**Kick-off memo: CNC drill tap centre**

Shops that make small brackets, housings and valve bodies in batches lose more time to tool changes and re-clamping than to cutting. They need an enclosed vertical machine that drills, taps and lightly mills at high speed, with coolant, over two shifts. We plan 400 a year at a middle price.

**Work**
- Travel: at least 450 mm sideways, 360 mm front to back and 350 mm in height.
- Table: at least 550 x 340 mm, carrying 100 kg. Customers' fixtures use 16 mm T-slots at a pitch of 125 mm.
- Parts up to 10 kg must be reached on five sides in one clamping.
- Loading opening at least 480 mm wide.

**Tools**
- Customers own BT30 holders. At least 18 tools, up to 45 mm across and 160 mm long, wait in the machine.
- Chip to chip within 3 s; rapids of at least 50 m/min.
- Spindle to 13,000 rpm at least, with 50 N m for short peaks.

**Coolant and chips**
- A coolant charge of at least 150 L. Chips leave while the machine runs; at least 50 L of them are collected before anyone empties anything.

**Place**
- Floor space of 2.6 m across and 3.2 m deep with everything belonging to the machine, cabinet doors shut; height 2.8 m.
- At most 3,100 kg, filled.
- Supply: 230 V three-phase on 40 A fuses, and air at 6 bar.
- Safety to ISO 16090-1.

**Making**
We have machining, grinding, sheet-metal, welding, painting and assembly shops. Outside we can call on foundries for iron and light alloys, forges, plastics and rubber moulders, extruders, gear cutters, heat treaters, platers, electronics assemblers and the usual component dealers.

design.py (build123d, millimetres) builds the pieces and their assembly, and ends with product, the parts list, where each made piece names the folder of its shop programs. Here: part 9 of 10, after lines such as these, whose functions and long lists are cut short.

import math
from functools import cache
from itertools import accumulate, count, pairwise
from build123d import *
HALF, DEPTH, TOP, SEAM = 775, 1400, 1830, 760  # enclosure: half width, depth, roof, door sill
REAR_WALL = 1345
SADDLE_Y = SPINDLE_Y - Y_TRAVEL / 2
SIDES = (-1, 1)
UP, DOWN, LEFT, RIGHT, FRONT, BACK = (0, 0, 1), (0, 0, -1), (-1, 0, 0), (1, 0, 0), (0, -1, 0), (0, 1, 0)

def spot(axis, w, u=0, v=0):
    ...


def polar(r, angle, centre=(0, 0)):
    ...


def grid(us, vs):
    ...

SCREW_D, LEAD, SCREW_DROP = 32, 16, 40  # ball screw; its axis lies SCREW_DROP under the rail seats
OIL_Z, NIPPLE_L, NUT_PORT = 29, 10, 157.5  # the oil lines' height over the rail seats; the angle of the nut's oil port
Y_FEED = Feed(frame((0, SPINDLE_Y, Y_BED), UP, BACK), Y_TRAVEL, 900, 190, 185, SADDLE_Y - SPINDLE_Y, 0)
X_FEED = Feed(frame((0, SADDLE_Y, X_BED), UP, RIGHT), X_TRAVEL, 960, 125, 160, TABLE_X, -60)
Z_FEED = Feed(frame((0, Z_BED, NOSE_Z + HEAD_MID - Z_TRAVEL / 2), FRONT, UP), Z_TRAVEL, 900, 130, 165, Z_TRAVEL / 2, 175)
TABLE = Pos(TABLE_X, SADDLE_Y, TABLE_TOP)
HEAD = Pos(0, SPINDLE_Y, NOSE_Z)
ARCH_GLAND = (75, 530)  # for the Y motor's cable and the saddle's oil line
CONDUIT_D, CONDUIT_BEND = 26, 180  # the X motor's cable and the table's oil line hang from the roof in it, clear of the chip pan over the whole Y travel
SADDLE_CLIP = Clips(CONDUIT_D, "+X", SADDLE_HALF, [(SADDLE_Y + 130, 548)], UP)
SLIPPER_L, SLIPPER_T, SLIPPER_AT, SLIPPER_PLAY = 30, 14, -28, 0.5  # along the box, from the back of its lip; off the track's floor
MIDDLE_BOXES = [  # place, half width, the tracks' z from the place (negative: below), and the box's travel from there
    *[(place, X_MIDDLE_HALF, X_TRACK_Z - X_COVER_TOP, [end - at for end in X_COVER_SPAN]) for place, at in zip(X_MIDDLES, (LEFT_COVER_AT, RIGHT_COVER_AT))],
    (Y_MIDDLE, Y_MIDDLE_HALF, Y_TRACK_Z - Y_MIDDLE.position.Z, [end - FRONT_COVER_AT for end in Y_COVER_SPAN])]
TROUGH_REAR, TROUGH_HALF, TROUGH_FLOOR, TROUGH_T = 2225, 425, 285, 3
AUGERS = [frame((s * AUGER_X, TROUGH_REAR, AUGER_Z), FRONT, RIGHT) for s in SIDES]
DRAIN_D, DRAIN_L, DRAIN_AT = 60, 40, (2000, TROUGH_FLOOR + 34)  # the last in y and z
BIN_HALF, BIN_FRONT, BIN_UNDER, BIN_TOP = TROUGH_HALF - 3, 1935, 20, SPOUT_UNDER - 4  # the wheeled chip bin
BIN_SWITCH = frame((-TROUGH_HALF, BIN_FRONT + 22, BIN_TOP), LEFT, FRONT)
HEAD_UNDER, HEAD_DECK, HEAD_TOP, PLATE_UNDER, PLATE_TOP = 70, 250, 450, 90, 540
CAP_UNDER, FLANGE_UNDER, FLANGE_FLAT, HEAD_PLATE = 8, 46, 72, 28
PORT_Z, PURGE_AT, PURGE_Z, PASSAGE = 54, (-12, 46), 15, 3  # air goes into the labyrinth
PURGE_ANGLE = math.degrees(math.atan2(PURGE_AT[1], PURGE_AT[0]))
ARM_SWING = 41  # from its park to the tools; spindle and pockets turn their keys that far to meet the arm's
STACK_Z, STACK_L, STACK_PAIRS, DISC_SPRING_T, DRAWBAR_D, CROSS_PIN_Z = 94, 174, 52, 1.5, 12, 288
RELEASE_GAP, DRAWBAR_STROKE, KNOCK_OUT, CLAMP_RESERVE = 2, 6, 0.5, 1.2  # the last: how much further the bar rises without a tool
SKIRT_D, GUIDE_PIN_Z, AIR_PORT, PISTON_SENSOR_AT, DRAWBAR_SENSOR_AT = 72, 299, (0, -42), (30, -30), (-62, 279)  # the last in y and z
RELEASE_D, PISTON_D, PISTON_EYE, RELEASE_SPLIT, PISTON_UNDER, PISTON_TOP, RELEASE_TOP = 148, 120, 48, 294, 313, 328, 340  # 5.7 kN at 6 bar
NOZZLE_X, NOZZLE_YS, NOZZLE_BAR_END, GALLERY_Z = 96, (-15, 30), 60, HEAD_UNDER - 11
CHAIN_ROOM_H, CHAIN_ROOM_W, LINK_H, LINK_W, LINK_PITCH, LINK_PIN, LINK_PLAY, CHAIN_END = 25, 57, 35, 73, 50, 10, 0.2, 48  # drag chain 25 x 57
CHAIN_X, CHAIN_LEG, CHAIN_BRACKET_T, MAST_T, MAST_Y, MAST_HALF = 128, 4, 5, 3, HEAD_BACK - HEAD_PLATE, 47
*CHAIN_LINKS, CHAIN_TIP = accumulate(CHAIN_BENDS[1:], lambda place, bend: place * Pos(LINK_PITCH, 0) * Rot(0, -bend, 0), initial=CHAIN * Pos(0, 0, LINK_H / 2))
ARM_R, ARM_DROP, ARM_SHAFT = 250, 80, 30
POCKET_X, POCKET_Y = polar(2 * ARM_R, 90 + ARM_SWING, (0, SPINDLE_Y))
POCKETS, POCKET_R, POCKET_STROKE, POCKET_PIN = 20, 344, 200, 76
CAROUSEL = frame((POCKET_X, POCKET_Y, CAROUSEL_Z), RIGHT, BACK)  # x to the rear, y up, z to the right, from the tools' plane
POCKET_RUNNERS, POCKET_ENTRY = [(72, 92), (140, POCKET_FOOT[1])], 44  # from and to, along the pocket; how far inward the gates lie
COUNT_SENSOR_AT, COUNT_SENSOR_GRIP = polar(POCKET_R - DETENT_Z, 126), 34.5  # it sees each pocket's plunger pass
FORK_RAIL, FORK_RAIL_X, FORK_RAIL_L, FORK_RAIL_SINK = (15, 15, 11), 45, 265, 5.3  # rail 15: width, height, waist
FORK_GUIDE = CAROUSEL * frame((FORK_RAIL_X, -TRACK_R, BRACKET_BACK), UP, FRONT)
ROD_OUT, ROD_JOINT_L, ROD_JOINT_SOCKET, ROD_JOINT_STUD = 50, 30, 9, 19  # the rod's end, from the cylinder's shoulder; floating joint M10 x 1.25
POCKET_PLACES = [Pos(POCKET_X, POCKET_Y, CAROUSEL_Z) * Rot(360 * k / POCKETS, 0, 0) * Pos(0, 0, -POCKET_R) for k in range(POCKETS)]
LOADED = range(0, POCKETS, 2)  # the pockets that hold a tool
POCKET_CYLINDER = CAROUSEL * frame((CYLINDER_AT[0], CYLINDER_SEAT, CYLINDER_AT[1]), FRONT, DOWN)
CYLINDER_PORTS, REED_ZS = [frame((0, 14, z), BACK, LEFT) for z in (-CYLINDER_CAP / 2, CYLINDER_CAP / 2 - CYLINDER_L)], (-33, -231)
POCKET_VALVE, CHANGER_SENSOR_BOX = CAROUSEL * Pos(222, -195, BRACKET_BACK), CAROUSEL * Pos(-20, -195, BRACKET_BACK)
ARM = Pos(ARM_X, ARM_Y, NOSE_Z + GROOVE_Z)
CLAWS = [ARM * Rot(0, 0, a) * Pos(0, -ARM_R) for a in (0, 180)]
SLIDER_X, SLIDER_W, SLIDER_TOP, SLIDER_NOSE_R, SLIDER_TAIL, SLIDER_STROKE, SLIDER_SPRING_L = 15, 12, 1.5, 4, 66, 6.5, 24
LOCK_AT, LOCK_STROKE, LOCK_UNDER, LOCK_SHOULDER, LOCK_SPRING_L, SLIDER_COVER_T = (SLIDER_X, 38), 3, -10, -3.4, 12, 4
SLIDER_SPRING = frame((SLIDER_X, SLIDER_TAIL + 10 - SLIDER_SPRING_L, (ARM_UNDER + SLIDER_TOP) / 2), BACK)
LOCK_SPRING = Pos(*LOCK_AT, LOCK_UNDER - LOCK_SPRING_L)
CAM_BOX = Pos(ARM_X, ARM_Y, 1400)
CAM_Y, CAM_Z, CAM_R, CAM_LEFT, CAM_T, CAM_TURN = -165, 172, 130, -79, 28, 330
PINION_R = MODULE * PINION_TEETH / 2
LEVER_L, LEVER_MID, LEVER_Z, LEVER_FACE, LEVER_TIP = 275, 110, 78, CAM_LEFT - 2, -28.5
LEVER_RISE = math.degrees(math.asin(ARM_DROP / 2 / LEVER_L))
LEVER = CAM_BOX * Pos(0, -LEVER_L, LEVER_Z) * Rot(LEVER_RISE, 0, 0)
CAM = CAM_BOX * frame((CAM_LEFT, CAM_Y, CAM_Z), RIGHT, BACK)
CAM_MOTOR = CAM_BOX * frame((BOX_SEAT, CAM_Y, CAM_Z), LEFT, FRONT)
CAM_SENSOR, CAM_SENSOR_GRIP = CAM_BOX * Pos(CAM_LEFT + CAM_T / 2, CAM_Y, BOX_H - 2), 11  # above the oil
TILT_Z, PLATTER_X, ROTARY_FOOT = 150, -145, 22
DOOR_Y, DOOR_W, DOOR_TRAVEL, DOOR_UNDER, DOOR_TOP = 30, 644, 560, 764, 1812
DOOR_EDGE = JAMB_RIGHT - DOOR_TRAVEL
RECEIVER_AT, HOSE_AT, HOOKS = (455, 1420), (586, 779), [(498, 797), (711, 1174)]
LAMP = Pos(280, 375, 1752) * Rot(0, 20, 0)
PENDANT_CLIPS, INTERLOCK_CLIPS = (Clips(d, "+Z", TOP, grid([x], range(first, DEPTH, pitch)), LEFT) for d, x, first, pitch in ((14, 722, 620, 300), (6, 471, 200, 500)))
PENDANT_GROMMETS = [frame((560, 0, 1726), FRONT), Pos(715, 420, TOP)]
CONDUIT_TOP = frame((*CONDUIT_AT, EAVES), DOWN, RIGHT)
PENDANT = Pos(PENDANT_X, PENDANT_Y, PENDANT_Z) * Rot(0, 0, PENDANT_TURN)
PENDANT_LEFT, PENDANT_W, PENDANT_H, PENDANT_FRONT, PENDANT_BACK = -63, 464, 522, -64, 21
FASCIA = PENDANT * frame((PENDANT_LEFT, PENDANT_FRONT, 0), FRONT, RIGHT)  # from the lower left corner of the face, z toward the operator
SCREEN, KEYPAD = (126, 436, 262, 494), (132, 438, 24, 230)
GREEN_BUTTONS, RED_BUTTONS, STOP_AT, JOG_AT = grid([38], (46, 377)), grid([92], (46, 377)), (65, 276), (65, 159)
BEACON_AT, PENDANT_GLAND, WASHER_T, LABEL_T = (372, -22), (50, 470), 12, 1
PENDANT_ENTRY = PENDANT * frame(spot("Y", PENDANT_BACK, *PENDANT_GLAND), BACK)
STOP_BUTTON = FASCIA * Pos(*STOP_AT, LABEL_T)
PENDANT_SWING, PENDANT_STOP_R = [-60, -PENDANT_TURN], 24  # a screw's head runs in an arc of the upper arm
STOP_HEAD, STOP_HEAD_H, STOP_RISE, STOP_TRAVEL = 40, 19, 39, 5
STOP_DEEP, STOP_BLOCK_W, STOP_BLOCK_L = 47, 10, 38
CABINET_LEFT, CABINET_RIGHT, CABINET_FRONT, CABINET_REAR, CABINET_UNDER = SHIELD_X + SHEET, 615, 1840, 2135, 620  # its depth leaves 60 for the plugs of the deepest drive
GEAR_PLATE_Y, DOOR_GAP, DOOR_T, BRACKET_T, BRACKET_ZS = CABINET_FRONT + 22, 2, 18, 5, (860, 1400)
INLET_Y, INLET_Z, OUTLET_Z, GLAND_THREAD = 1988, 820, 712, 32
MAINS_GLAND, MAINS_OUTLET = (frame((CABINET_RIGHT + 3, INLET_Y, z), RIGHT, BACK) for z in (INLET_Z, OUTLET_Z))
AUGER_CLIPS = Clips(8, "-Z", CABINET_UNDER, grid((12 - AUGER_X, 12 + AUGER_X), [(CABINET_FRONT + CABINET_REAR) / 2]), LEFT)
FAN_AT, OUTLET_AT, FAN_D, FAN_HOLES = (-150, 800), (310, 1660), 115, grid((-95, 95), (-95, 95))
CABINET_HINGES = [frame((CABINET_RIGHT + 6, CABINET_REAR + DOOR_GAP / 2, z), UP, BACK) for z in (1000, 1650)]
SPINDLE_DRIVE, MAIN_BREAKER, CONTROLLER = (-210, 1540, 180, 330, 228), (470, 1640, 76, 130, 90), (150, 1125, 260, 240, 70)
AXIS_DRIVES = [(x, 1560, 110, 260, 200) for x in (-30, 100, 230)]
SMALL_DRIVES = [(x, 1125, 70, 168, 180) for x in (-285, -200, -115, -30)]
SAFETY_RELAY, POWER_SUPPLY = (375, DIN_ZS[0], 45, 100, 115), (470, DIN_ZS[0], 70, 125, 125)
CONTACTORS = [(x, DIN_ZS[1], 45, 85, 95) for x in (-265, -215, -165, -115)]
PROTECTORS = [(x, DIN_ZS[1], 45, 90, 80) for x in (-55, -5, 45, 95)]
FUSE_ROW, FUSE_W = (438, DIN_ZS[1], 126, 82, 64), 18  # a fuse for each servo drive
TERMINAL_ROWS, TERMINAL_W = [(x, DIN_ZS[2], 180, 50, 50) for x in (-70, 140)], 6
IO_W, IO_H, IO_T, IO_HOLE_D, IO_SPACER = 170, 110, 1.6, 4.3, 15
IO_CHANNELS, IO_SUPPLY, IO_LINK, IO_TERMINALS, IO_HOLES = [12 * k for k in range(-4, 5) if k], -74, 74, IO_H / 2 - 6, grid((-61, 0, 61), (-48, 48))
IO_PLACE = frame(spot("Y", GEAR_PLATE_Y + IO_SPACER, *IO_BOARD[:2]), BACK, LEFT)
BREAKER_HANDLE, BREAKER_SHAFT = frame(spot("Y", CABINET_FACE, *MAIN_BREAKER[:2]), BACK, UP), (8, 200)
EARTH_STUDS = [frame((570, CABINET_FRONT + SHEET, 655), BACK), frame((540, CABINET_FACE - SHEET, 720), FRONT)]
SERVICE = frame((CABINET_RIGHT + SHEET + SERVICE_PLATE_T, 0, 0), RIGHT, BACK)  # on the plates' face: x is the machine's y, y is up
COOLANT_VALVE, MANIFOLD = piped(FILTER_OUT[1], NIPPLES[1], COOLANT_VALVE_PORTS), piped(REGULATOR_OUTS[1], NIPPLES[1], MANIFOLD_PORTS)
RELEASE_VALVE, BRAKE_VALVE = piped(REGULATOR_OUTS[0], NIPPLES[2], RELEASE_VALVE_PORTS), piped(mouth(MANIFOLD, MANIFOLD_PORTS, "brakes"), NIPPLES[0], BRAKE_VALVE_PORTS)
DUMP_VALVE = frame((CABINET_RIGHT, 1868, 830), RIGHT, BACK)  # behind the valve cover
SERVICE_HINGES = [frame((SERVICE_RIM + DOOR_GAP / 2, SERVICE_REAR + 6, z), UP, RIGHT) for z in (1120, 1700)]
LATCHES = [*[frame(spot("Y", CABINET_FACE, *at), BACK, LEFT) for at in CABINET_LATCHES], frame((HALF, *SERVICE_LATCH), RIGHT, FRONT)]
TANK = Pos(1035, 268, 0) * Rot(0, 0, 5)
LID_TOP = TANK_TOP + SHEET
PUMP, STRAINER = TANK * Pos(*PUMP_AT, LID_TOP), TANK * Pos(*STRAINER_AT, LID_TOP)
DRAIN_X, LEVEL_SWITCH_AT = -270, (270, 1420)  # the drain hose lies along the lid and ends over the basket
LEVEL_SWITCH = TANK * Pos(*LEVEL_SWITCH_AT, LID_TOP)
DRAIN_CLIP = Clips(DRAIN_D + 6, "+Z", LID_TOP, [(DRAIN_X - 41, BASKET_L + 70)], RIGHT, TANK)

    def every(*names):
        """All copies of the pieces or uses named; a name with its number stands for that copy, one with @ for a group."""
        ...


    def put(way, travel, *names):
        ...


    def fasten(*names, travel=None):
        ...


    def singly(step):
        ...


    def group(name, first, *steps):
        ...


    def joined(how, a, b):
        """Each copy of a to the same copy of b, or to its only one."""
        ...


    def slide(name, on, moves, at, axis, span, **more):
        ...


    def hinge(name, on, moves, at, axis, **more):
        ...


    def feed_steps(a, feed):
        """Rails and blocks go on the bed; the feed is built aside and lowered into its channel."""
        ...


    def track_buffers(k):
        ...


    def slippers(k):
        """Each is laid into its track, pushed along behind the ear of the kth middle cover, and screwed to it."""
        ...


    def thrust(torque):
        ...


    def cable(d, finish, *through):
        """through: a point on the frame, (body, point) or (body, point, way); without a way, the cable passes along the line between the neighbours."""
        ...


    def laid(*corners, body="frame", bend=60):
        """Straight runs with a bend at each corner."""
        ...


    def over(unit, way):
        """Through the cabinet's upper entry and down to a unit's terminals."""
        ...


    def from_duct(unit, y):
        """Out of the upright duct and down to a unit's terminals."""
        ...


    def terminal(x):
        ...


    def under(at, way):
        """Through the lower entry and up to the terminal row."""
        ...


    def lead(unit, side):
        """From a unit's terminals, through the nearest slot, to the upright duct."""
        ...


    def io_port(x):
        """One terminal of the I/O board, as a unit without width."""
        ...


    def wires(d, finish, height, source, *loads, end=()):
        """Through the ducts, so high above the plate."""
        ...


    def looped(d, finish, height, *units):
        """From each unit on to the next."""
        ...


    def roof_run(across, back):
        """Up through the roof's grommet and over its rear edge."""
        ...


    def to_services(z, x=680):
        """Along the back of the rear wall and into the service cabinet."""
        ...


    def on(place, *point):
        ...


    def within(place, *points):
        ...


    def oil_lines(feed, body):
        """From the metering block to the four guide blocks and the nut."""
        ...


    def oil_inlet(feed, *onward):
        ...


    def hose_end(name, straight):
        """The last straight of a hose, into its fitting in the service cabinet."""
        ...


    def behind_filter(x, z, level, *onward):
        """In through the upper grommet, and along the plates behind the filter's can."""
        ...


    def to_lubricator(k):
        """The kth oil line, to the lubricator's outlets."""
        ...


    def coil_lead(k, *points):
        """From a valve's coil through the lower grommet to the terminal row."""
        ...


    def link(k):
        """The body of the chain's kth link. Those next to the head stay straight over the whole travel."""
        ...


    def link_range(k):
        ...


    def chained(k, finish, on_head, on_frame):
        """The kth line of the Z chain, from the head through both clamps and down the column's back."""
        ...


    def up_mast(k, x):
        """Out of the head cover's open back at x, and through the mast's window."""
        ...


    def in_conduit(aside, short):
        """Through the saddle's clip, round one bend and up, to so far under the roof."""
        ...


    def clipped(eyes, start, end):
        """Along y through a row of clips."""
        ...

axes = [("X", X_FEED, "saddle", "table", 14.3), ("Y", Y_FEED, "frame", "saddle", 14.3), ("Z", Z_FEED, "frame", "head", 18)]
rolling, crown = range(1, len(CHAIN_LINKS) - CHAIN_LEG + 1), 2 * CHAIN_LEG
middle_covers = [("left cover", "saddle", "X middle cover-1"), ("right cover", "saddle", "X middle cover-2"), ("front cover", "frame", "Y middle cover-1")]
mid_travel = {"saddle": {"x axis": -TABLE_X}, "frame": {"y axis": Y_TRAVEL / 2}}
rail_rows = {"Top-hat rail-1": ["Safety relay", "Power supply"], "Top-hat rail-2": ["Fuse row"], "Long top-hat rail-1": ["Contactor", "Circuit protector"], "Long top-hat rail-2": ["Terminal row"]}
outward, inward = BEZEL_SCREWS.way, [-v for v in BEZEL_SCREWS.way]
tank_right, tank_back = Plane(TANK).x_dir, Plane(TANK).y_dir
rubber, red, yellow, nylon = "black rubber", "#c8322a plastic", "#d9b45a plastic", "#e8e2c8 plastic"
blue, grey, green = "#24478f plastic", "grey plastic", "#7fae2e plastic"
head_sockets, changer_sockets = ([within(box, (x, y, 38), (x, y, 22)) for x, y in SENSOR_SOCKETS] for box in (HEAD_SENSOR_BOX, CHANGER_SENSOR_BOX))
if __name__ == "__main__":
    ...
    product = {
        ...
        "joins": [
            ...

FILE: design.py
            *joined("weld", "Roof beam", "Roof"), *joined("weld", "Roof rib", "Roof"), *joined("weld", "Roof rib", "Roof beam"), *joined("snap", "Pendant grommet-1", "Right front panel"), *joined("snap", "Pendant grommet-2", "Roof"),
            *joined("weld", "Head cover side", "Head cover"), *joined("weld", "Drain spigot", "Trough drain end"), *joined("weld", "Trough end", "Chip trough"), *joined("weld", "Pendant rim", "Pendant case"),
            *joined("glue", "Table wiper", "Table cover"), *joined("glue", "Saddle wiper", "Saddle front cover"), *joined("glue", "Cabinet door seal", "Cabinet door"),
            *joined("glue", "Glide film-1", "X middle cover-1"), *joined("glue", "Glide film-2", "X middle cover-2"), *joined("glue", "Glide shoe", "Y middle cover"), *joined("glue", "Arch wiper", "Column"),
            *[j for name in ("Left chip pan", "Right chip pan", "Apron") for j in joined("glue", "Seam seal", name)], *joined("weld", "Door pin", "Door"),
            *[j for name in ("Trough drain end", "Auger screen", "Chip spout") for j in joined("weld", name, "Chip trough")], *joined("weld", "Screen ramp", "Auger screen"),
            *joined("weld", "Bin end", "Chip bin"), *joined("weld", "Bin castor bracket", "Chip bin"), *joined("weld", "Bin handle", "Bin end-2"),
            *joined("snap", "Arch grommet", "Arch guard"), *joined("snap", "Service grommet", "Service cabinet"), *joined("snap", "Duct lid", "Wire duct"), *joined("snap", "Upright duct lid", "Upright duct"),
            *joined("snap", "Upper cable entry", "Cabinet"), *joined("snap", "Lower cable entry", "Cabinet"),
            *[j for rail, names in rail_rows.items() for name in names for j in joined("snap", name, rail)],
            *joined("weld", "Cabinet rim", "Cabinet"), *joined("weld", "Earth stud-1", "Cabinet"), *joined("weld", "Earth stud-2", "Cabinet door"), *joined("weld", "Latch keeper", "Service cabinet"),
            *joined("weld", "Cabinet hinge pin", "Cabinet"), *joined("weld", "Cabinet hinge socket", "Cabinet door"),
            *joined("weld", "Service hinge pin", "Service cabinet"), *joined("weld", "Service hinge socket", "Service door"), *joined("snap", "Keeper buffer", "Latch keeper"), *joined("snap", "Cover buffer", "Valve cover"),
            *[j for name in ("Tank front", "Tank back", "Tank screen", "Tank baffle", "Tank castor bracket") for j in joined("weld", name, "Tank")],
            *joined("weld", "Tank handle", "Tank front"), *joined("weld", "Chute leg", "Chip chute"), *joined("rests", "Chip basket", "Tank"),
        ],
        "joints": [
            *[slide(f"{a.lower()} axis", bed, moves, feed.blocks[0].position, feed.to_motor, feed.range) for a, feed, bed, moves, torque in axes[::-1]],
            *[hinge(f"{a.lower()} screw", bed, f"{a.lower()} screw", feed.screw.position, feed.to_tail) for a, feed, bed, moves, torque in axes],
            *[hinge(f"link {k + 1}", link(k), link(k + 1), CHAIN_LINKS[k].position, RIGHT, range=link_range(k)) for k in range(crown)],
            *[hinge(f"link {k}", link(k + 1), link(k), CHAIN_LINKS[k].position, LEFT, range=link_range(k)) for k in range(rolling[-1], crown, -1)],
            *[slide(name, bed, name, on(place, SLIPPER_AT, 0, z), list(Plane(place).x_dir), travel, after=mid_travel[bed])  # with its slide in the middle it is free from buffer to buffer
              for (name, bed, box), (place, _, z, travel) in zip(middle_covers, MIDDLE_BOXES)],
            slide("chip bin", "frame", "chip bin", (0, BIN_FRONT, BIN_TOP), BACK, [0, 400], loose=True),  # it stands on its castors and is wheeled away
            hinge("spindle", "head", "spindle", HEAD.position, DOWN),
            slide("release", "head", "release piston", on(HEAD, 0, 0, PISTON_TOP), DOWN, [0, RELEASE_GAP + DRAWBAR_STROKE]),
            slide("drawbar", "spindle", "drawbar", on(HEAD, 0, 0, CROSS_PIN_Z), DOWN, [0, DRAWBAR_STROKE]),
            slide("knock-out", "spindle", "tool", HEAD.position, DOWN, [0, KNOCK_OUT]),
            hinge("carousel", "frame", "carousel", CAROUSEL.position, RIGHT),
            slide("pocket fork", "frame", "fork", FORK_GUIDE.position, DOWN, [0, POCKET_STROKE]),
            slide("pocket", "carousel", "pocket", POCKET_PLACES[0].position, DOWN, [0, POCKET_STROKE]),
            hinge("changer cam", "frame", "cam", CAM.position, RIGHT, range=[0, CAM_TURN]),
            hinge("lift lever", "frame", "lever", on(LEVER, LEVER_FACE, 0, 0), LEFT, range=[0, 2 * LEVER_RISE]),
            slide("arm rack", "frame", "rack", on(CAM_BOX, -PINION_R, 0, CAM_Z), FRONT, [0, PINION_R * math.radians(ARM_SWING + 180)]),
            {"name": "arm", "type": "turn-slide", "on": "frame", "moves": "arm", "at": list(ARM.position), "axis": UP, "range": {"slide": [-ARM_DROP, 0], "turn": [0, ARM_SWING + 180]}},
            *[slide(f"lock {k}", "arm", f"lock {k}", on(claw, *LOCK_AT), DOWN, [0, LOCK_STROKE + 0.5]) for k, claw in enumerate(CLAWS, 1)],
            *[slide(f"slider {k}", "arm", f"slider {k}", on(claw, *LOCK_AT), list(Plane(claw).y_dir), [0, SLIDER_STROKE], after={f"lock {k}": LOCK_STROKE}) for k, claw in enumerate(CLAWS, 1)],
            hinge("tilt", "table", "cradle", on(TABLE, PLATTER_X, 0, TILT_Z), RIGHT, range=[-110, 110]),
            hinge("platter", "cradle", "platter", on(TABLE, PLATTER_X, 0, TILT_Z), UP),
            *[hinge(name, "frame", name, place.position, FRONT) for name, place in zip(("left auger", "right auger"), AUGERS)],
            slide("door", "frame", "door", (DOOR_EDGE, DOOR_Y, DOOR_TOP), RIGHT, [0, DOOR_TRAVEL], holds_by="hand"),
            hinge("pendant", "frame", "pendant", PENDANT.position, UP, range=PENDANT_SWING, holds_by=["Friction washer-1", "Pendant case-1"]),
            hinge("jog dial", "pendant", "jog dial", on(FASCIA, *JOG_AT), Plane(FASCIA).z_dir, holds_by=["Jog encoder-1", "Jog dial-1"]),
            hinge("cabinet door", "frame", "cabinet door", CABINET_HINGES[0].position, DOWN, range=[0, 208], holds_by="hand", lifts_off=True, after={"latch 1": 90, "latch 2": 90}),
            hinge("service door", "frame", "service door", SERVICE_HINGES[0].position, UP, range=[0, 110], holds_by="hand", lifts_off=True, after={"latch 3": 90}),
            *[hinge(f"latch {k}", door, f"latch {k}", place.position, Plane(place).z_dir, range=[0, 90], holds_by=[f"Latch housing-{k}", f"Latch cam-{k}"])
              for k, door, place in zip(count(1), ("cabinet door", "cabinet door", "service door"), LATCHES)],
            hinge("breaker handle", "cabinet door", "breaker handle", BREAKER_HANDLE.position, BACK, range=[0, 90], holds_by=["Breaker handle base-1", "Breaker handle-1"]),
            slide("stop button", "pendant", "stop button", STOP_BUTTON.position, inward, [0, STOP_TRAVEL], holds_by=["Emergency stop body-1", "Emergency stop head-1"]),
        ],
        "stops": [
            *[{"joint": f"{a.lower()} axis", "at": at, "between": every(f"{a} ball nut", f"{a} bumper-{k}")} for a, feed, *_ in axes for k, at in zip((2, 1), feed.range)],
            *[{"joint": name, "at": at, "between": [f"Cover slipper-{2 * k + 1}", f"Track buffer-{4 * k + n}"]} for k, (name, *_) in enumerate(middle_covers) for n, at in enumerate(MIDDLE_BOXES[k][-1], 1)],
            {"joint": "door", "at": 0, "between": ["Door-1", "Door stop-1"]}, {"joint": "door", "at": DOOR_TRAVEL, "between": ["Door-1", "Right front panel-1"]},
        ],
        "loops": [{"between": [link(crown), link(crown + 1)], "at": list(CHAIN_LINKS[crown].position), "axis": RIGHT}],
        "couples": [
            *[{"follows": f"{a.lower()} screw", "drive": f"{a.lower()} axis", "ratio": 360 / LEAD, "between": [f"{a} ball screw-1", f"{a} ball nut-1"], "unit": True} for a in "XYZ"],
            {"follows": "arm.turn", "drive": "arm rack", "ratio": math.degrees(1 / PINION_R), "between": ["Arm shaft-1", "Arm rack-1"]},
        ],
        "followers": [
            {"joint": "drawbar", "between": ["Cross pin-1", "Release piston-1"], "toward": -1},
            {"joint": "knock-out", "between": every("Spindle tool", "Drawbar"), "toward": -1},
            {"joint": "pocket", "between": ["Pocket-1", "Pocket fork-1", "Track ring-1"], "toward": 1},
            {"joint": "arm rack", "between": every("Rack roller", "Swing cam"), "toward": 1},
            {"joint": "lift lever", "between": every("Cam roller-1", "Changer cam"), "toward": 1},
            {"joint": "arm.slide", "between": every("Lift collar-2", "Cam roller-2"), "toward": -1},
        ],
        "springs": [
            {"copy": "Disc spring stack-1", "from": ["spindle", on(HEAD, 0, 0, STACK_Z)], "to": ["drawbar", on(HEAD, 0, 0, STACK_Z + STACK_L)]},
            {"copy": "Release spring-1", "from": ["head", on(HEAD, 0, 0, RELEASE_SPLIT)], "to": ["release piston", on(HEAD, 0, 0, PISTON_UNDER)]},
            *[{"copy": f"Slider spring-{k}", "from": [f"slider {k}", on(claw * SLIDER_SPRING, 0, 0, 0)], "to": ["arm", on(claw * SLIDER_SPRING, 0, 0, SLIDER_SPRING_L)]} for k, claw in enumerate(CLAWS, 1)],
            *[{"copy": f"Lock spring-{k}", "from": ["arm", on(claw * LOCK_SPRING, 0, 0, 0)], "to": [f"lock {k}", on(claw * LOCK_SPRING, 0, 0, LOCK_SPRING_L)]} for k, claw in enumerate(CLAWS, 1)],
        ],
        "drives": [
            *[{"joint": f"{a.lower()} axis", "by": every(f"{a} motor case", f"{a} motor shaft"), "rated": thrust(torque), "peak": thrust(3 * torque), "speed": 1017, "brake": a == "Z"} for a, *_, torque in axes],
            {"joint": "spindle", "by": every("Spindle motor case", "Spindle motor shaft"), "rated": 36, "peak": 62, "speed": 90000},
            {"joint": "release", "by": every("Release cylinder", "Release piston"), "rated": 5700, "peak": 5700, "speed": 80},
            {"joint": "carousel", "by": every("Carousel drive case", "Carousel drive flange"), "rated": 100, "peak": 250, "speed": 120, "brake": True},
            {"joint": "pocket fork", "by": every("Pocket cylinder", "Pocket cylinder rod"), "rated": 247, "peak": 295, "speed": 500},
            {"joint": "changer cam", "by": every("Cam motor case", "Cam motor shaft"), "rated": 33, "peak": 80, "speed": 450, "brake": True},
            {"joint": "tilt", "by": every("Rotary body", "Rotary cradle"), "rated": 100, "peak": 250, "speed": 200, "brake": True},
            {"joint": "platter", "by": every("Rotary cradle", "Rotary platter"), "rated": 55, "peak": 150, "speed": 300, "brake": True},
            *[{"joint": name, "by": [f"Auger motor case-{k}", f"Auger motor shaft-{k}"], "rated": 35, "peak": 60, "speed": 120} for k, name in enumerate(("left auger", "right auger"), 1)],
        ],
        "tools": [{"on": "Table-1", "at": on(TABLE, 0, 60, 0), "payload_kg": 113}, {"on": "Spindle shaft-1", "at": on(HEAD, 0, 0, 0), "payload_kg": 3}],
        # Supplies: mains 230 V three-phase 40 A, from the inlet to the main breaker; 24 V 10 A from the power supply; air 6 bar through the dump valve to the water separator.
        # Contactor 1 feeds the spindle drive (spindle motor and fan, braking resistor), whose 325 V DC link feeds, each through its own fuse, the axis drives (25 A: X, Y, Z motors)
        # and the small drives (10 A: carousel, tilt, platter, changer cam).
        # Protectors 1 to 3 and contactors 2 to 4 feed the coolant pump and the auger motors, protector 4 the power supply, the filter fan and the service outlet. Each motor has one cable for power, brake and encoder.
        # The drawbar and piston sensors (tool released, tool clamped) reach the I/O board's inputs through the head's junction box; the cam and carousel sensors and the
        # cylinder's two switches through the changer's; the air pressure and coolant level switches through the terminal row. The lubricator feeds a metering block on each slide; the spindle's bearings are greased for life.
        # 24 V feeds the controller, pendant and beacon, work lamp, probe receiver and I/O board, whose outputs switch the five valves and contactors 2 to 4. Stop button and door interlock drop the contactors through the safety relay;
        # the bin switch drops those of the augers.
        "cables": [
            cable(16, rubber, ("table", on(TABLE, 215, 130, 200), BACK), ("table", on(TABLE, 235, 230, 230)), (560, 1100, 1110), (560, 1260, 1480), *laid(*roof_run(-9, -8), *over(SMALL_DRIVES[1], "tilt"))),  # tilt motor
            cable(16, rubber, ("table", on(TABLE, 245, 130, 170), BACK), ("table", on(TABLE, 262, 240, 190)), (595, 1120, 1090), (584, 1270, 1460), *laid(*roof_run(9, -8), *over(SMALL_DRIVES[2], "platter"))),  # platter motor
            cable(6, rubber, ("table", on(TABLE, 180, 130, 220), BACK), (505, 1030, 1080), (540, 1270, 1480), (490, 1290, 1680), *laid(*roof_run(-14, 8), (480, 1450, 1390), *to_services(1390), *within(SERVICE, (1520, 1330, 12), (1836, 1330, 12)), *hose_end("brakes", 50))),  # air to the rotary unit's brakes
            cable(8, rubber, ("frame", (RECEIVER_AT[0] + 42, REAR_WALL - 20, RECEIVER_AT[1] - 42), (1, 0, -1)), (570, 1310, 1320), (615, 1310, 1420), (560, 1305, 1650), *laid(*roof_run(0, 12), *over(CONTROLLER, "receiver"))),  # probe receiver
            cable(6, rubber, ("frame", on(LAMP, 85, 80, 0), RIGHT), (440, 600, 1790), (560, 1100, 1760), (610, 1240, 1560), (560, 1290, 1600), *laid(*roof_run(13, 9), *over(CONTROLLER, "lamp"))),  # lamp
            cable(6, rubber, ("frame", (415, 10, TOP + 95), UP), (462, 10, TOP + 110), (492, 15, TOP + 60), *laid(*clipped(INTERLOCK_CLIPS.eyes, 80, DEPTH + 100), *over(SAFETY_RELAY, "interlock"))),  # door interlock
            cable(14, rubber, *laid(on(FASCIA, 140, PENDANT_GLAND[1], -40), *within(PENDANT_ENTRY, (0, 0, -22), (0, 0, 30)), body="pendant", bend=10),
                  *laid(*within(PENDANT_GROMMETS[0], (0, 0, 30), (0, 0, -60)), (708, 150, 1750), *within(PENDANT_GROMMETS[1], (-7, 0, -60), (-7, 0, 45)), *clipped(PENDANT_CLIPS.eyes, 540, DEPTH - 60),
                        (560, DEPTH + 100, TOP + 12), *over(CONTROLLER, "pendant"))),  # pendant
            *wires(5, rubber, 40, CONTROLLER, SAFETY_RELAY),  # the stop button's cores, on from the plug of the pendant's cable
            chained(0, rubber, [(30, 150, 760), (30, 250, 760), (111, 380, PLATE_TOP + 50), (111, MAST_Y + LINK_H / 2, PLATE_TOP + 50)], over(SPINDLE_DRIVE, "spindle")),  # spindle motor
            cable(14, rubber, *laid(on(Z_FEED.motor, 0, 84, -115), on(Z_FEED.motor, 0, 150, -115), (150, 1460, 2160), (50, 1500, 2130), (50, 1590, 2110), (50, 1730, 1800), *over(AXIS_DRIVES[2], "z"))),  # Z motor
            cable(14, rubber, *laid(on(Y_FEED.motor, 0, 75, -176), (75, 1500, 460), *[spot("Y", y, *ARCH_GLAND) for y in (1600, 1790)], *under(200, "y"))),  # Y motor
            cable(CONDUIT_D, rubber, *in_conduit(0, 14)),  # liquid-tight steel conduit
            cable(14, rubber, ("saddle", on(X_FEED.motor, 0, 84, -167), FRONT), ("saddle", (606, SADDLE_Y - 130, 590), DOWN), ("saddle", (595, SADDLE_Y - 80, 548), BACK), ("saddle", (585, SADDLE_Y + 10, 552), BACK),
                  *in_conduit(3, 0), *laid(*within(CONDUIT_TOP, (3, 0, -12), (3, 0, -70)), (520, DEPTH + 170, TOP + 50), *over(AXIS_DRIVES[0], "x"))),  # X motor
            cable(10, rubber, *laid(on(CAROUSEL, 0, 40, 160), on(CAROUSEL, 0, 120, 160), (-212, POCKET_Y, 2090), (-212, 1700, 2090), *over(SMALL_DRIVES[0], "carousel"))),  # carousel motor
            cable(10, rubber, *laid(on(CAM_MOTOR, 0, 225, -30), on(CAM_MOTOR, 0, 532, -30), (-212, 1050, 2104), (-212, 1715, 2104), *over(SMALL_DRIVES[3], "cam"))),  # cam motor
            *[cable(8, rubber, *laid(on(place, 0, 215, -50), *clipped(AUGER_CLIPS.eyes[s > 0:], TROUGH_REAR + 50, 1790), *under(120 + 10 * s, name))) for s, place, name in zip(SIDES, AUGERS, ("left auger", "right auger"))],  # auger motors
            cable(5, rubber, *laid(*within(BIN_SWITCH, (0, 40, 22), (0, 290, 22)), (-TROUGH_HALF, 1800, 590), (100, 1800, 600), *under(-110, "bin"))),  # bin switch
            *wires(4, blue, 28, TERMINAL_ROWS[0], SAFETY_RELAY),
            cable(8, rubber, *laid(on(PUMP, 0, 95, 135), on(PUMP, 0, 170, 135), (560, 1790, 560), *under(80, "pump"))),  # coolant pump
            cable(5, rubber, *laid(*within(LEVEL_SWITCH, (0, 26, 16), (0, 90, 16)), on(PUMP, 0, 180, 130), (560, 1780, 555), *under(-92, "level"))),  # coolant level
            cable(5, rubber, *laid(*within(DUMP_VALVE, (-62, 3, 37), (-90, 3, 37), (-90, 3, -108)), (507, 1778, 700), *under(-74, "dump valve"), bend=25)),  # dump valve and pressure switch
            cable(4, blue, *laid(*[(x, GEAR_PLATE_Y + 20, z) for x, z in lead(TERMINAL_ROWS[0], 1)], *from_duct(io_port(IO_CHANNELS[6]), GEAR_PLATE_Y + 20), bend=12)),  # both switches on to the I/O board
            cable(12, rubber, *laid((420, 1945, TOP), (420, 1945, 1760), (-170, 1945, 1760), (-170, 1945, 1705))),  # braking resistor
            cable(22, rubber, *laid(on(MAINS_GLAND, 0, 0, 27), (560, INLET_Y, INLET_Z), (560, 1910, 1780), (470, 1910, 1780), (470, 1910, 1705))),  # mains
            *looped(10, rubber, 20, MAIN_BREAKER, *PROTECTORS[::-1]), *looped(10, rubber, 32, MAIN_BREAKER, CONTACTORS[0], SPINDLE_DRIVE, FUSE_ROW),
            *wires(8, rubber, 32, FUSE_ROW, *AXIS_DRIVES), *wires(6, rubber, 20, FUSE_ROW, *SMALL_DRIVES),
            *[w for protector, contactor in zip(PROTECTORS, CONTACTORS[1:]) for w in (*wires(6, rubber, 44, protector, contactor), *wires(6, rubber, 30, contactor, TERMINAL_ROWS[1]))],
            *wires(10, rubber, 20, AXIS_DRIVES[1], TERMINAL_ROWS[1]), *wires(6, rubber, 30, PROTECTORS[3], POWER_SUPPLY, TERMINAL_ROWS[1]),
            *wires(4, blue, 34, POWER_SUPPLY, CONTROLLER, SAFETY_RELAY, TERMINAL_ROWS[0]), *wires(4, blue, 50, SAFETY_RELAY, *CONTACTORS),
            *wires(4, blue, 20, POWER_SUPPLY, io_port(IO_SUPPLY)), *wires(5, grey, 28, CONTROLLER, io_port(IO_LINK), end=within(IO_PLACE, (IO_LINK, 0, 18), (IO_LINK, 0, IO_T + 2))),
            *[w for x, load in zip(IO_CHANNELS[:3] + IO_CHANNELS[4:], [TERMINAL_ROWS[0]] * 3 + CONTACTORS[1:] + TERMINAL_ROWS[:1]) for w in wires(3, blue, 20, io_port(x), load)],
            *wires(5, grey, 46, CONTROLLER, SAFETY_RELAY), *looped(5, grey, 52, CONTROLLER, *AXIS_DRIVES[::-1], SPINDLE_DRIVE, *SMALL_DRIVES),  # field bus
            cable(6, rubber, ("cabinet door", (FAN_AT[0] + FAN_D / 2 + 4, CABINET_REAR - 40, FAN_AT[1]), RIGHT), ("cabinet door", (520, CABINET_REAR - 20, 790)), (565, CABINET_REAR - 60, 740), *laid((560, 1950, 680), (220, GEAR_PLATE_Y + 22, 680), terminal(220), bend=25)),  # filter fan
            cable(4, green, ("cabinet door", on(EARTH_STUDS[1], 0, 0, 2.5), DOWN), ("cabinet door", (540, CABINET_REAR - 5, 680)), (575, CABINET_REAR - 50, 650), *laid((540, 1950, 655), (540, 1845, 655), on(EARTH_STUDS[0], 0, 0, 2.5), bend=14)),  # the door's earth
            cable(4, green, *laid(on(EARTH_STUDS[0], 0, 0, 2.5), (570, 1845, 690), (570, GEAR_PLATE_Y + 22, 690), (210, GEAR_PLATE_Y + 22, 690), terminal(210), bend=14)),
            cable(4, green, *laid(on(EARTH_STUDS[0], 0, 0, 2.5), (598, 1845, 655), (598, INLET_Y, 655), (598, INLET_Y, INLET_Z - 8), on(MAINS_GLAND, 0, -8, -2), bend=14)),  # the mains cable's earth core
            cable(7, rubber, *laid(*within(MAINS_OUTLET, (0, 0, -16), (0, 0, -60)), (540, GEAR_PLATE_Y + 22, 670), (226, GEAR_PLATE_Y + 22, 670), terminal(226), bend=25)),  # service outlet
            *[cable(2, blue, *laid(*within(FASCIA, (x + core, y + rise, -36), (x + core, y + rise + 12 + core, -36), (SCREEN[0] - 6, y + rise + 12 + core, -36)), body="pendant", bend=8))
              for (x, y), rise in (*grid((*GREEN_BUTTONS, *RED_BUTTONS, JOG_AT), [10]), (STOP_AT, STOP_BLOCK_L / 2)) for core in (-2, 2)],  # two cores to each of the pendant's buttons
            *[cable(2, blue, *laid(*within(PENDANT, (x, BEACON_AT[1], PENDANT_H - 18), (x, -8, PENDANT_H - 21), (x, -8, 460), (x, PENDANT_FRONT + 40, 460)), body="pendant", bend=10))
              for x in (BEACON_AT[0] - 2, BEACON_AT[0] + 2)],  # beacon
            coil_lead(0, *within(COOLANT_VALVE, (-28, 0, 82), (-50, 0, 82), (-50, -150, 95), (0, -170, 80), (0, -263, 60))),
            coil_lead(1, *within(RELEASE_VALVE, (28, 36, 85), (50, 36, 85), (50, -20, 12), (50, -359, 12), (-340, -359, 12))),
            coil_lead(2, *within(BRAKE_VALVE, (-28, -36, 85), (-72, -36, 85), (-72, -36, 18), (-72, 180, 18), (-320, 180, 18))),
            cable(12, rubber, (546, -28, 803), (545, -110, 850), (552, -205, 885), (620, -228, 888), (720, -220, 800), (768, -150, 640), (735, -100, 480), (576, -50, 380), (555, -10, 170), (500, 30, 80), (530, 70, 85), (580, 40, 190), (595, -5, 400), (572, -20, 620), (582, -22, 735),
                  *laid((HOSE_AT[0], -12, HOSE_AT[1]), (HOSE_AT[0], 90, HOSE_AT[1]), (760, 150, 830), (760, 150, 1740), *within(PENDANT_GROMMETS[1], (7, 0, -60), (7, 0, 45)),
                        (740, 540, TOP + 6), (740, DEPTH, TOP + 6), (600, DEPTH + 200, TOP + 30), (600, DEPTH + 200, 1100), (590, 1757, 975), *hose_end("air gun", 105))),  # air gun
            cable(12, yellow, *laid((685, 1825, 600), (685, 1825, 680), *within(DUMP_VALVE, (0, -95, 40), (0, -58, 40)))),  # shop air, from its coupler
            cable(12, yellow, *laid(*within(DUMP_VALVE, (0, 34, 40), (0, 70, 40)), (660, 1850, 960), (660, 1850, 1020)), *within(SERVICE, (1845, 1082, 85), (1768, 1056, 110), (1676, 1034, 100), (1590, 1070, 70)),
                  *laid(*hose_end("separator", 10))),  # dump valve to separator
            cable(10, red, *laid(*hose_end("to lube plate", 66)[::-1], *within(SERVICE, (1638, 1345, 30), (1638, 1560, 30)), *hose_end("lube plate", 50), bend=35)),  # air to the lube plate
            chained(1, nylon, [(*AIR_PORT, RELEASE_TOP + 22), (*AIR_PORT, 395), (0, -124, 395), (0, -124, 520), (76, -124, 520), (118, -80, 520), *up_mast(1, 122)],
                    [(165, 1740, 1760), (400, 1650, 1578), *behind_filter(680, 1578, 1580, *within(SERVICE, (1690, 1590, 40), (1700, 1612, 100), (1846, 1630, 100)), *hose_end("release", 34))]),  # tool release
            *[line for a, feed, bed, moves, torque in axes for line in oil_lines(feed, moves)],
            cable(4, nylon, *laid(*oil_inlet(X_FEED, (-200, 64, OIL_Z)), body="table", bend=14), *laid(*within(X_FEED.bed, (-130, 80, -104), (300, 94, -104), (545, 94, -104)), SADDLE_CLIP.eyes[0] + Vector(-7, -36, 0), body="saddle", bend=25),
                  *in_conduit(-7, 0), *laid(*within(CONDUIT_TOP, (-7, 0, -12), (-7, 0, -40)), (540, 1440, TOP + 30), (480, 1440, 1567), *to_lubricator(0), bend=25)),  # oil to the table
            cable(4, nylon, *laid(*oil_inlet(Y_FEED, (-120, 64, OIL_Z)), body="saddle", bend=14),
                  *laid(*within(Y_FEED.bed, (-250, 80, -104), (250, 94, -104), (820, 94, -104)), *[spot("Y", y, *ARCH_GLAND) - Vector(0, 0, 11) for y in (1660, 1800)], (470, 1800, 519), (470, 1440, 1567), *to_lubricator(1), bend=25)),  # oil to the saddle
            chained(4, nylon, within(HEAD.inverse(), *oil_inlet(Z_FEED, (0, 64, 14), (100, 86, 14), (140, 86, 30), (300, 86, 30), (300, -150, 30))), [(230, 1720, 1740), (400, 1640, 1573), *to_lubricator(2)]),  # oil to the head
            chained(3, nylon, [(PURGE_AT[0], FLANGE_FLAT + 16, PORT_Z), (PURGE_AT[0], 122, PORT_Z), (110, 122, PORT_Z), (110, 122, 470), *up_mast(3, 110)],
                    [(230, 1730, 1745), (400, 1660, 1573), *behind_filter(672, 1579, 1571, on(SERVICE, 1752, 1630, 6), *hose_end("purge", 34))]),  # purge air to the spindle's nose
            cable(6, nylon, *laid(*hose_end("to pump", 22)[::-1], *within(SERVICE, (1770, 1645, 122), (1640, 1645, 122), (1640, 1706, 110)), *hose_end("pump", 23), bend=20)),  # air to the oil pump
            cable(4, rubber, *laid(*within(HEAD, (0, -96, DRAWBAR_SENSOR_AT[1]), (0, -120, DRAWBAR_SENSOR_AT[1]), (78, -120, 345), (119, -78, 345), (119, 255, 345)), *head_sockets[0], body="head", bend=14)),
            cable(4, rubber, *laid(*within(HEAD, (*PISTON_SENSOR_AT, RELEASE_TOP + 55), (*PISTON_SENSOR_AT, 409), (30, -120, 409), (78, -120, 352), (119, -78, 352), (119, 280, 352)), *head_sockets[1], body="head", bend=14)),
            chained(2, rubber, [(97, 300, 409), (97, 300, 480), *up_mast(2, 122)], over(io_port(IO_CHANNELS[0]), "head sensors")),  # the head's sensors
            cable(4, rubber, *laid(*within(CAM_SENSOR, (0, 0, 49), (0, 0, 70)), *within(CAROUSEL, (-300, -76, 102), (-140, -76, 108), (-70, -110, 112)), *changer_sockets[0], bend=14)),
            cable(4, rubber, *laid(*within(CAROUSEL, (*COUNT_SENSOR_AT, 86.5), (*COUNT_SENSOR_AT, 108), (-110, 100, 108), (-110, -90, 108), (-28, -150, 108)), *changer_sockets[1], bend=14)),
            *[cable(4, rubber, *laid(*within(POCKET_CYLINDER, (-18, 0, z + 12 * s), (-18, 0, z + 32 * s)), on(CAROUSEL, 60, -150 + 8 * s, 108), *socket, bend=14)) for z, s, socket in zip(REED_ZS, SIDES, changer_sockets[:1:-1])],
            cable(6, rubber, *laid(*within(CHANGER_SENSOR_BOX, (0, 24, 9), (0, 45, 9), (0, 55, 52)), *within(CAROUSEL, (285, -90, 116), (285, 250, 116)), (-160, 1690, 2110), *over(io_port(IO_CHANNELS[2]), "changer sensors"), bend=25)),  # the changer's sensors
            cable(4, rubber, *laid(*within(POCKET_VALVE, (0, 72, 20), (0, 95, 20), (0, 110, 44)), *within(CAROUSEL, (278, -60, 108), (278, 258, 108)), (-160, 1682, 2118), *over(io_port(IO_CHANNELS[3]), "pocket valve")[:3], *[(x, GEAR_PLATE_Y + 20, z) for x, z in lead(io_port(IO_CHANNELS[3]), 0)[::-1]], bend=25)),  # pocket valve
            *[cable(6, red, *laid(*within(POCKET_CYLINDER * port, (0, 0, 18), (0, 0, 38)), *within(POCKET_VALVE, (-48, y, 24), (-28, y, 24)), bend=25)) for port, y in zip(CYLINDER_PORTS, (-10, 10))],
            cable(6, red, *laid(*within(POCKET_VALVE, (0, -46, 24), (0, -60, 24), (20, -60, 46)), (-218, 1790, 1605), (400, 1790, 1605), (480, 1450, 1398), *to_services(1398), bend=25),
                  *within(SERVICE, (1510, 1295, 60), (1560, 1150, 22), (1660, 1060, 20), (1665, 950, 60), (1582, 877, 90), (1470, 915, 95), (1425, 1030, 95), (1435, 1190, 95), (1519, 1301, 100), (1680, 1310, 105), (1752, 1240, 118)),
                  *laid(*hose_end("pocket", 6))),  # air to the pocket valve

            cable(25, rubber, *laid(on(PUMP, -70, 0, 32), on(PUMP, -170, 0, 32), on(TANK, -50, 900, LID_TOP + 32), on(TANK, 400, 900, LID_TOP + 36), on(STRAINER, 150, 0, 36), on(STRAINER, 58, 0, 36))),  # pump to strainer
            cable(12, red, *laid(on(STRAINER, -58, 0, 36), on(STRAINER, -110, 0, 36), on(TANK, 140, 840, LID_TOP + 20), (715, 1380, 400), (715, 1380, 900)),
                  *within(SERVICE, (1410, 965, 75), (1510, 900, 70), (1663, 852, 105), (1750, 925, 112), (1690, 1035, 34), (1600, 1095, 18), (1535, 1190, 35), (1522, 1301, 80), (1595, 1500, 80)), *laid(*hose_end("filter", 30))),  # strainer to filter
            cable(10, red, ("head", on(HEAD, NOZZLE_X, NOZZLE_BAR_END + 25, GALLERY_Z), BACK), ("head", on(HEAD, 100, 120, 42)), ("head", on(HEAD, 150, 250, 40)), *laid((385, REAR_WALL - 60, 1525), (385, 1420, 1525), *to_services(1564), *hose_end("nozzles", 24), bend=25)),  # coolant to the nozzles
            cable(DRAIN_CLIP.d, rubber, *laid((TROUGH_HALF - TROUGH_T + DRAIN_L, *DRAIN_AT), on(TANK, DRAIN_X, 1762, DRAIN_AT[1] - 10), DRAIN_CLIP.eyes[0] + tank_back * 200, DRAIN_CLIP.eyes[0] - tank_back * 90, bend=170)),  # the trough's drain
        ],
        "order": [
            {"put": ["Base-1"]}, put(UP, 80, "Levelling screw"), put(UP, 70, "Levelling nut"), put(DOWN, 20, "Levelling pad"),
            *feed_steps("Y", Y_FEED),
            *[group(name, [box], put(DOWN, 120, glide), put(UP, 20, f"Lip cushion-{k}")) for k, (name, bed, box), glide in zip(count(1), middle_covers, ("Glide film-1", "Glide film-2", "Glide shoe"))],
            *track_buffers(2), put(UP, 130, "Y fixed cover"), *fasten("Y cover screw"), put(UP, 130, "@front cover"), *slippers(2),
            group("saddle", ["Saddle"], put(DOWN, 20, "Y metering block"), put(RIGHT, 20, "Saddle cable clip"), *fasten("Y metering screw", "Saddle clip screw")),
            put(UP, 100, "@saddle"), *fasten("Y block screw", "Y yoke screw"),
            *feed_steps("X", X_FEED),
            put(UP, 150, "Saddle front cover", "Saddle rear cover"), *fasten("Saddle cover screw"), put(FRONT, 10, "Saddle wiper"),
            *track_buffers(0), *track_buffers(1), put(UP, 80, "X fixed cover"), *fasten("X cover front screw", "X cover rear screw"),
            put(UP, 80, "@left cover"), *slippers(0), put(UP, 80, "@right cover"), *slippers(1),
            group("table", ["Table"], put(DOWN, 20, "X metering block"), *fasten("X metering screw")), put(UP, 60, "@table"), *fasten("X block screw", "X yoke screw"),
            put(UP, 10, "Block screw cap", "Yoke screw cap"),
            put(UP, 120, "Table cover"), *fasten("Table cover screw"), put(UP, 60, "Table wiper"), put(LEFT, 330, "T-nut-1", "T-nut-2"), put(RIGHT, 250, "T-nut-3", "T-nut-4"),
            put(UP, 200, "Column"), *fasten("Column screw"), put(UP, 70, "Column dowel"),
            *feed_steps("Z", Z_FEED),
            put(FRONT, 10, "Arch wiper"), put(FRONT, 40, "Z apron"), put(BACK, 40, "Arch guard"), *fasten("Z apron screw", "Arch guard screw"), put(BACK, 10, "Arch grommet"),
            group("drawbar", ["Drawbar"], put(DOWN, 20, "Spindle tool"), *[put(way, 12, f"Gripper ball-{k}") for k, way in enumerate((RIGHT, BACK, LEFT, FRONT), 1)]),
            group("spindle", ["Spindle shaft"],
                  put(UP, 360, "Front bearing outer ring-1", "Front bearing inner ring-1"), put(UP, 340, "Inner spacer", "Outer spacer"),
                  put(UP, 320, "Front bearing outer ring-2", "Front bearing inner ring-2"), put(UP, 310, "Front lock nut"), put(UP, 360, "Spindle housing"),
                  *[put(UP, 170, f"Rear bearing outer ring-{k}", f"Rear bearing inner ring-{k}") for k in (1, 2)], put(UP, 140, "Rear lock nut"),
                  put(DOWN, 30, "Purge seal"), put(DOWN, 30, "Nose cap"), *fasten("Nose cap screw"), put((*polar(1, PURGE_ANGLE), 0), 8, "Nose cap plug"), put(BACK, 10, "Cartridge fitting"),
                  put(DOWN, 280, "@drawbar"),
                  put(UP, 280, "Disc spring stack"), put(UP, 130, "Drawbar nut"), put(FRONT, 60, "Cross pin"),
                  put(DOWN, 20, "Drive key"), *fasten("Drive key screw")),
            group("piston", ["Release piston"], put(UP, 15, "Piston outer seal", "Piston inner seal")), group("piston sensor", ["Piston sensor"], put(DOWN, 6, "Piston sensor seal")),
            group("release cylinder", ["Release cylinder"], put(UP, 15, "Release fitting"), put(UP, 15, "@piston sensor")), group("nozzle bar", ["Nozzle bar"], put(BACK, 12, "Coolant fitting")),
            group("spindle motor", ["Spindle motor case", "Spindle motor shaft"], put(DOWN, 40, "Spindle motor hub")),
            group("head", ["Head"],
                  put(DOWN, 320, "@spindle"), *fasten("Cartridge screw"),
                  put(UP, 210, "Release base"), put(FRONT, 12, "Piston guide pin"), put(FRONT, 80, "Drawbar sensor"),
                  *[put(UP, 210, name) for name in ("Release spring", "@piston", "@release cylinder")], *fasten("Release screw"),
                  put(RIGHT, 20, "Head sensor box"), *fasten("Head sensor box screw"), put(BACK, 20, "Z metering block"), *fasten("Z metering screw"),
                  put(UP, 120, "Spindle hub"), *fasten("Spindle hub screw"), put(UP, 90, "Spindle coupling spider"), put(UP, 90, "@spindle motor"), *fasten("Spindle motor screw"),
                  put(DOWN, 30, "@nozzle bar"), *fasten("Nozzle bar screw"), put(DOWN, 20, "Coolant nozzle"), put(DOWN, 20, "Z cover"), put(UP, 20, "Z top cover"), *fasten("Z cover screw", "Z top cover screw")),
            put(FRONT, 100, "@head"), *fasten("Z block screw"), *fasten("Z yoke screw", travel=55),
            group("chain mast", ["Chain mast"], put(BACK, 40, "Chain clamp-1"), *fasten("Mast clamp screw", travel=40)), put(UP, 60, "@chain mast"), *fasten("Chain mast screw"),
            group("chain bracket", ["Chain bracket"], put(FRONT, 40, "Chain clamp-2"), *fasten("Bracket clamp screw", travel=40)),
            put(UP, 60, "@chain bracket"), *fasten("Chain bracket screw"), put(UP, 60, "Chain fixed end", "Chain moving end"), *fasten("Fixed end screw", "Moving end screw", travel=40),
            *singly({"put": every("Chain link"), "in_place": "opened"}),  # each link's cheeks are sprung over the pins of the last
            group("head cover", ["Head cover"], put(BACK, 20, "Head cover side")), put(FRONT, 620, "@head cover"), *fasten("Head cover left screw", "Head cover right screw"), put(UP, 40, "Head lid"), *fasten("Head lid screw", "Head side screw"),
            group("cam", ["Changer cam"], put(LEFT, 20, "Lift cam"), put(RIGHT, 20, "Swing cam"), *fasten("Cam plate screw")),
            group("lever", ["Lift lever"], put(RIGHT, 12, "Lever bush", "Lever stud"), put(RIGHT, 12, "Cam roller")),
            *[group(f"slider {k}", [f"Claw slider-{k}"], put(list(Plane(claw).y_dir), 12, f"Slider spring-{k}")) for k, claw in enumerate(CLAWS, 1)],
            group("arm", ["Changer arm"], *[put(DOWN, 35, name) for name in ("@slider 1", "@slider 2", "Lock plunger", "Lock spring", "Slider cover", "Claw key")], *fasten("Slider cover screw", "Claw key screw")),
            group("rack", ["Arm rack"], put(FRONT, 80, "Rack bush-1", "Rack bush-2"), put(BACK, 20, "Rack bush-3", "Rack bush-4"), put(LEFT, 20, "Rack roller")),
            group("arm shaft", ["Arm shaft"], put(UP, 480, "Index plate")),
            group("cam box", ["Cam box"],
                  put(DOWN, 90, "Arm bush"), put(DOWN, 15, "Arm seal"), put(DOWN, 10, "Arm wiper"), put(UP, 40, "Arm top bush"), put(LEFT, 90, "@rack"), put(BACK, 160, "Rack rod"),
                  put(LEFT, 120, "Lift collar"), put(DOWN, 470, "@arm shaft"), put(LEFT, 120, "Lift collar pin"), put(DOWN, 30, "Arm gate"), *fasten("Gate screw"), put(DOWN, 20, "@arm"), *fasten("Arm screw"),
                  put(RIGHT, 10, "Cam motor seal"), put(RIGHT, 60, "Cam motor case", "Cam motor shaft"), *fasten("Cam motor screw"), put(LEFT, 50, "@cam"), put(LEFT, 20, "Cam washer"), *fasten("Cam screw"),
                  put(LEFT, 70, "Lever post"), put(LEFT, 80, "@lever"), put(LEFT, 20, "Cam box gasket"), put(LEFT, 20, "Cam box lid"), *fasten("Cam box lid screw"),
                  put(RIGHT, 12, "Oil plug", "Oil sight glass", "Oil breather"), put(UP, 15, "Cam sensor")),
            group("changer", ["Changer bracket"],
                  put(LEFT, 20, "Track ring"), *fasten("Track screw"), put(RIGHT, 100, "Carousel drive case", "Carousel drive flange"), *fasten("Carousel drive screw"),
                  put(RIGHT, 60, "Fork rail"), *fasten("Fork rail screw"), put(DOWN, FORK_RAIL_L + 10, "Fork guide block"), put(RIGHT, 80, "Pocket fork"), *fasten("Fork block screw"),
                  {"put": every("Rod joint"), "path": [[0, 0, ROD_JOINT_STUD + 1], [60, 0, 0]]}, put(LEFT, 20, "Pocket fork jaw"), *fasten("Pocket fork screw"),
                  put(UP, 60, "Pocket cylinder", "Pocket cylinder rod"), put(RIGHT, 40, "@cam box"), *fasten("Cam box screw"), put(LEFT, 50, "Cam box dowel"),
                  put(BACK, 10, "Cylinder fitting"), put(RIGHT, 25, "Cylinder switch"), put(DOWN, 20, "Plunger striker"), *fasten("Striker screw"),
                  put(RIGHT, 50, "Carousel sensor", "Changer sensor box", "Pocket valve"), *fasten("Changer sensor box screw", "Pocket valve screw")),
            put(LEFT, 100, "@changer"), *fasten("Changer screw"),
            *[group(f"pocket {k + 1}", [f"Pocket-{k + 1}"], *[put(list(-Plane(place).z_dir), 80, f"Stored tool-{n}") for n, full in enumerate(LOADED, 1) if full == k],
                    put(LEFT, 60, f"Inner plunger-{k + 1}"), put(RIGHT, 40, f"Outer plunger-{k + 1}")) for k, place in enumerate(POCKET_PLACES)],
            group("carousel", ["Carousel disc"], put(RIGHT, 20, "Carousel hub"),
                  *[{"put": [f"@pocket {k}"], "path": [list(Plane(place).z_dir * POCKET_ENTRY), [100, 0, 0]]} for k, place in enumerate(POCKET_PLACES, 1)]),
            put(LEFT, 60, "@carousel"), *fasten("Disc screw"),
            put(UP, 60, "Rotary body", "Rotary lid", "Rotary cradle", "Rotary platter"), *fasten("Rotary lid screw"), *singly(*fasten("Rotary screw")),
            *[group(f"auger {k}", [f"Auger-{k}"], put(BACK, 80, f"Auger hub-{k}")) for k in (1, 2)],
            put(BACK, 20, "Trough gasket"),
            group("trough", ["Chip trough"], put(DOWN, 60, "Chip spout"), put(UP, 150, "Auger screen"), put(UP, 150, "Screen ramp"), put(LEFT, 10, "Trough end"), put(RIGHT, 10, "Trough drain end"), put(RIGHT, 10, "Drain spigot"),
                  put(LEFT, 10, "Bin switch"), *fasten("Bin switch screw"),
                  *[put(BACK, 50, f"Auger motor case-{k}", f"Auger motor shaft-{k}") for k in (1, 2)],
                  *singly({"put": every("Auger motor screw"), "path": [[0, -24, 0], [0, 0, 160]]})),
            put(BACK, 1850, "@auger 1"), put(BACK, 1850, "@auger 2"), put(BACK, 300, "@trough"), *fasten("Trough screw", "Auger hub screw"), put(UP, 120, "Auger guard"), *fasten("Left guard screw", "Right guard screw"),
            put(LEFT, 600, "Left rear wall"), put(RIGHT, 600, "Right rear wall"), *fasten("Left wall screw", "Right wall screw"), put(BACK, 500, "Carousel tray"), *fasten("Tray screw"),
            put(FRONT, 20, "Probe receiver", "Receiver window", "Cable plate"), *fasten("Receiver screw", "Cable plate screw"),
            put(LEFT, 400, "Left chip pan"), put(RIGHT, 400, "Right chip pan"), *fasten("Pan screw"),
            put(LEFT, 60, "Left side panel"), put(RIGHT, 60, "Right side panel"), put(LEFT, 20, "Corner strip-1"), put(RIGHT, 20, "Corner strip-2"),
            *fasten("Left side screw", "Right side screw", "Left strip screw", "Right strip screw", "Left blanking screw", "Right blanking screw"), put(RIGHT, 20, "Door stop"),
            *[put(way, 40, f"Access {name}-{k}") for k, way in ((1, RIGHT), (2, LEFT)) for name in ("gasket", "panel")], *fasten("Left access screw", "Right access screw"),
            group("left front", ["Left front panel"], *[put(BACK, 30, f"Window {name}-1") for name in ("seat", "seal", "pane", "frame")], *fasten("Window screw", "Blanking screw")),
            group("right front", ["Right front panel"], put(BACK, 60, "Shelf backing")),
            group("front", ["Apron"], put(FRONT, 130, "Front box"), *fasten("Front box screw"), put(FRONT, 15, "Apron plug"),
                  put(UP, 20, "@left front"), put(UP, 20, "@right front"), *fasten("Seam screw"), put(UP, 20, "Door guide"), put(UP, 60, "Sill"), *fasten("Door guide screw", "Sill screw"),
                  put(FRONT, 20, "Lower pendant arm", "Upper pendant arm", "Gun hook", "Key hook"), *fasten("Pendant arm screw", "Hook screw")),
            put(FRONT, 130, "@front"), *fasten("Corner screw"), {"put": every("Seam seal"), "in_place": "poured"},
            group("door", ["Door"], put(BACK, 30, "Door window seat"), put(BACK, 30, "Door hanger"), put(UP, 20, "Door striker"), put(RIGHT, 20, "Door pin"),
                  *[put(BACK, 30, f"Door {name}") for name in ("window seal", "pane", "window frame")], *fasten("Door window screw"),
                  put(FRONT, 20, "Door handle"), *fasten("Handle screw"), {"put": every("Door roller"), "path": [[0, -8.1, 0], [0, 0, 50]]}, put(RIGHT, 700, "Header")),
            put(UP, 1100, "@door"),
            group("lamp", ["Lamp bracket"], put(DOWN, 120, "Work lamp", "Lamp glass", "Lamp switch"), *fasten("Lamp front screw", "Lamp rear screw")),
            group("roof", ["Roof"], put(DOWN, 10, "Roof beam"), put(DOWN, 40, "Roof rib"), put(UP, 10, "Pendant grommet-2"), put(DOWN, 15, "Conduit fitting"), put(UP, 12, "Conduit nut"),
                  put(DOWN, 40, "@lamp"), *fasten("Lamp bracket screw")),
            put(UP, 750, "@roof"), *fasten("Roof screw", "Header screw"), put(FRONT, 10, "Pendant grommet-1"),
            put(UP, 20, "Mist collar", "Roof plug", "Roof grommet", "Door interlock", "Pendant cable clip", "Interlock cable clip"), *fasten("Collar screw", "Interlock screw", "Pendant clip screw", "Interlock clip screw"),
            put(RIGHT, 20, "Column cover"), *fasten("Column cover screw"), put(BACK, 20, "Cabinet bracket"), *fasten("Cabinet bracket screw"),
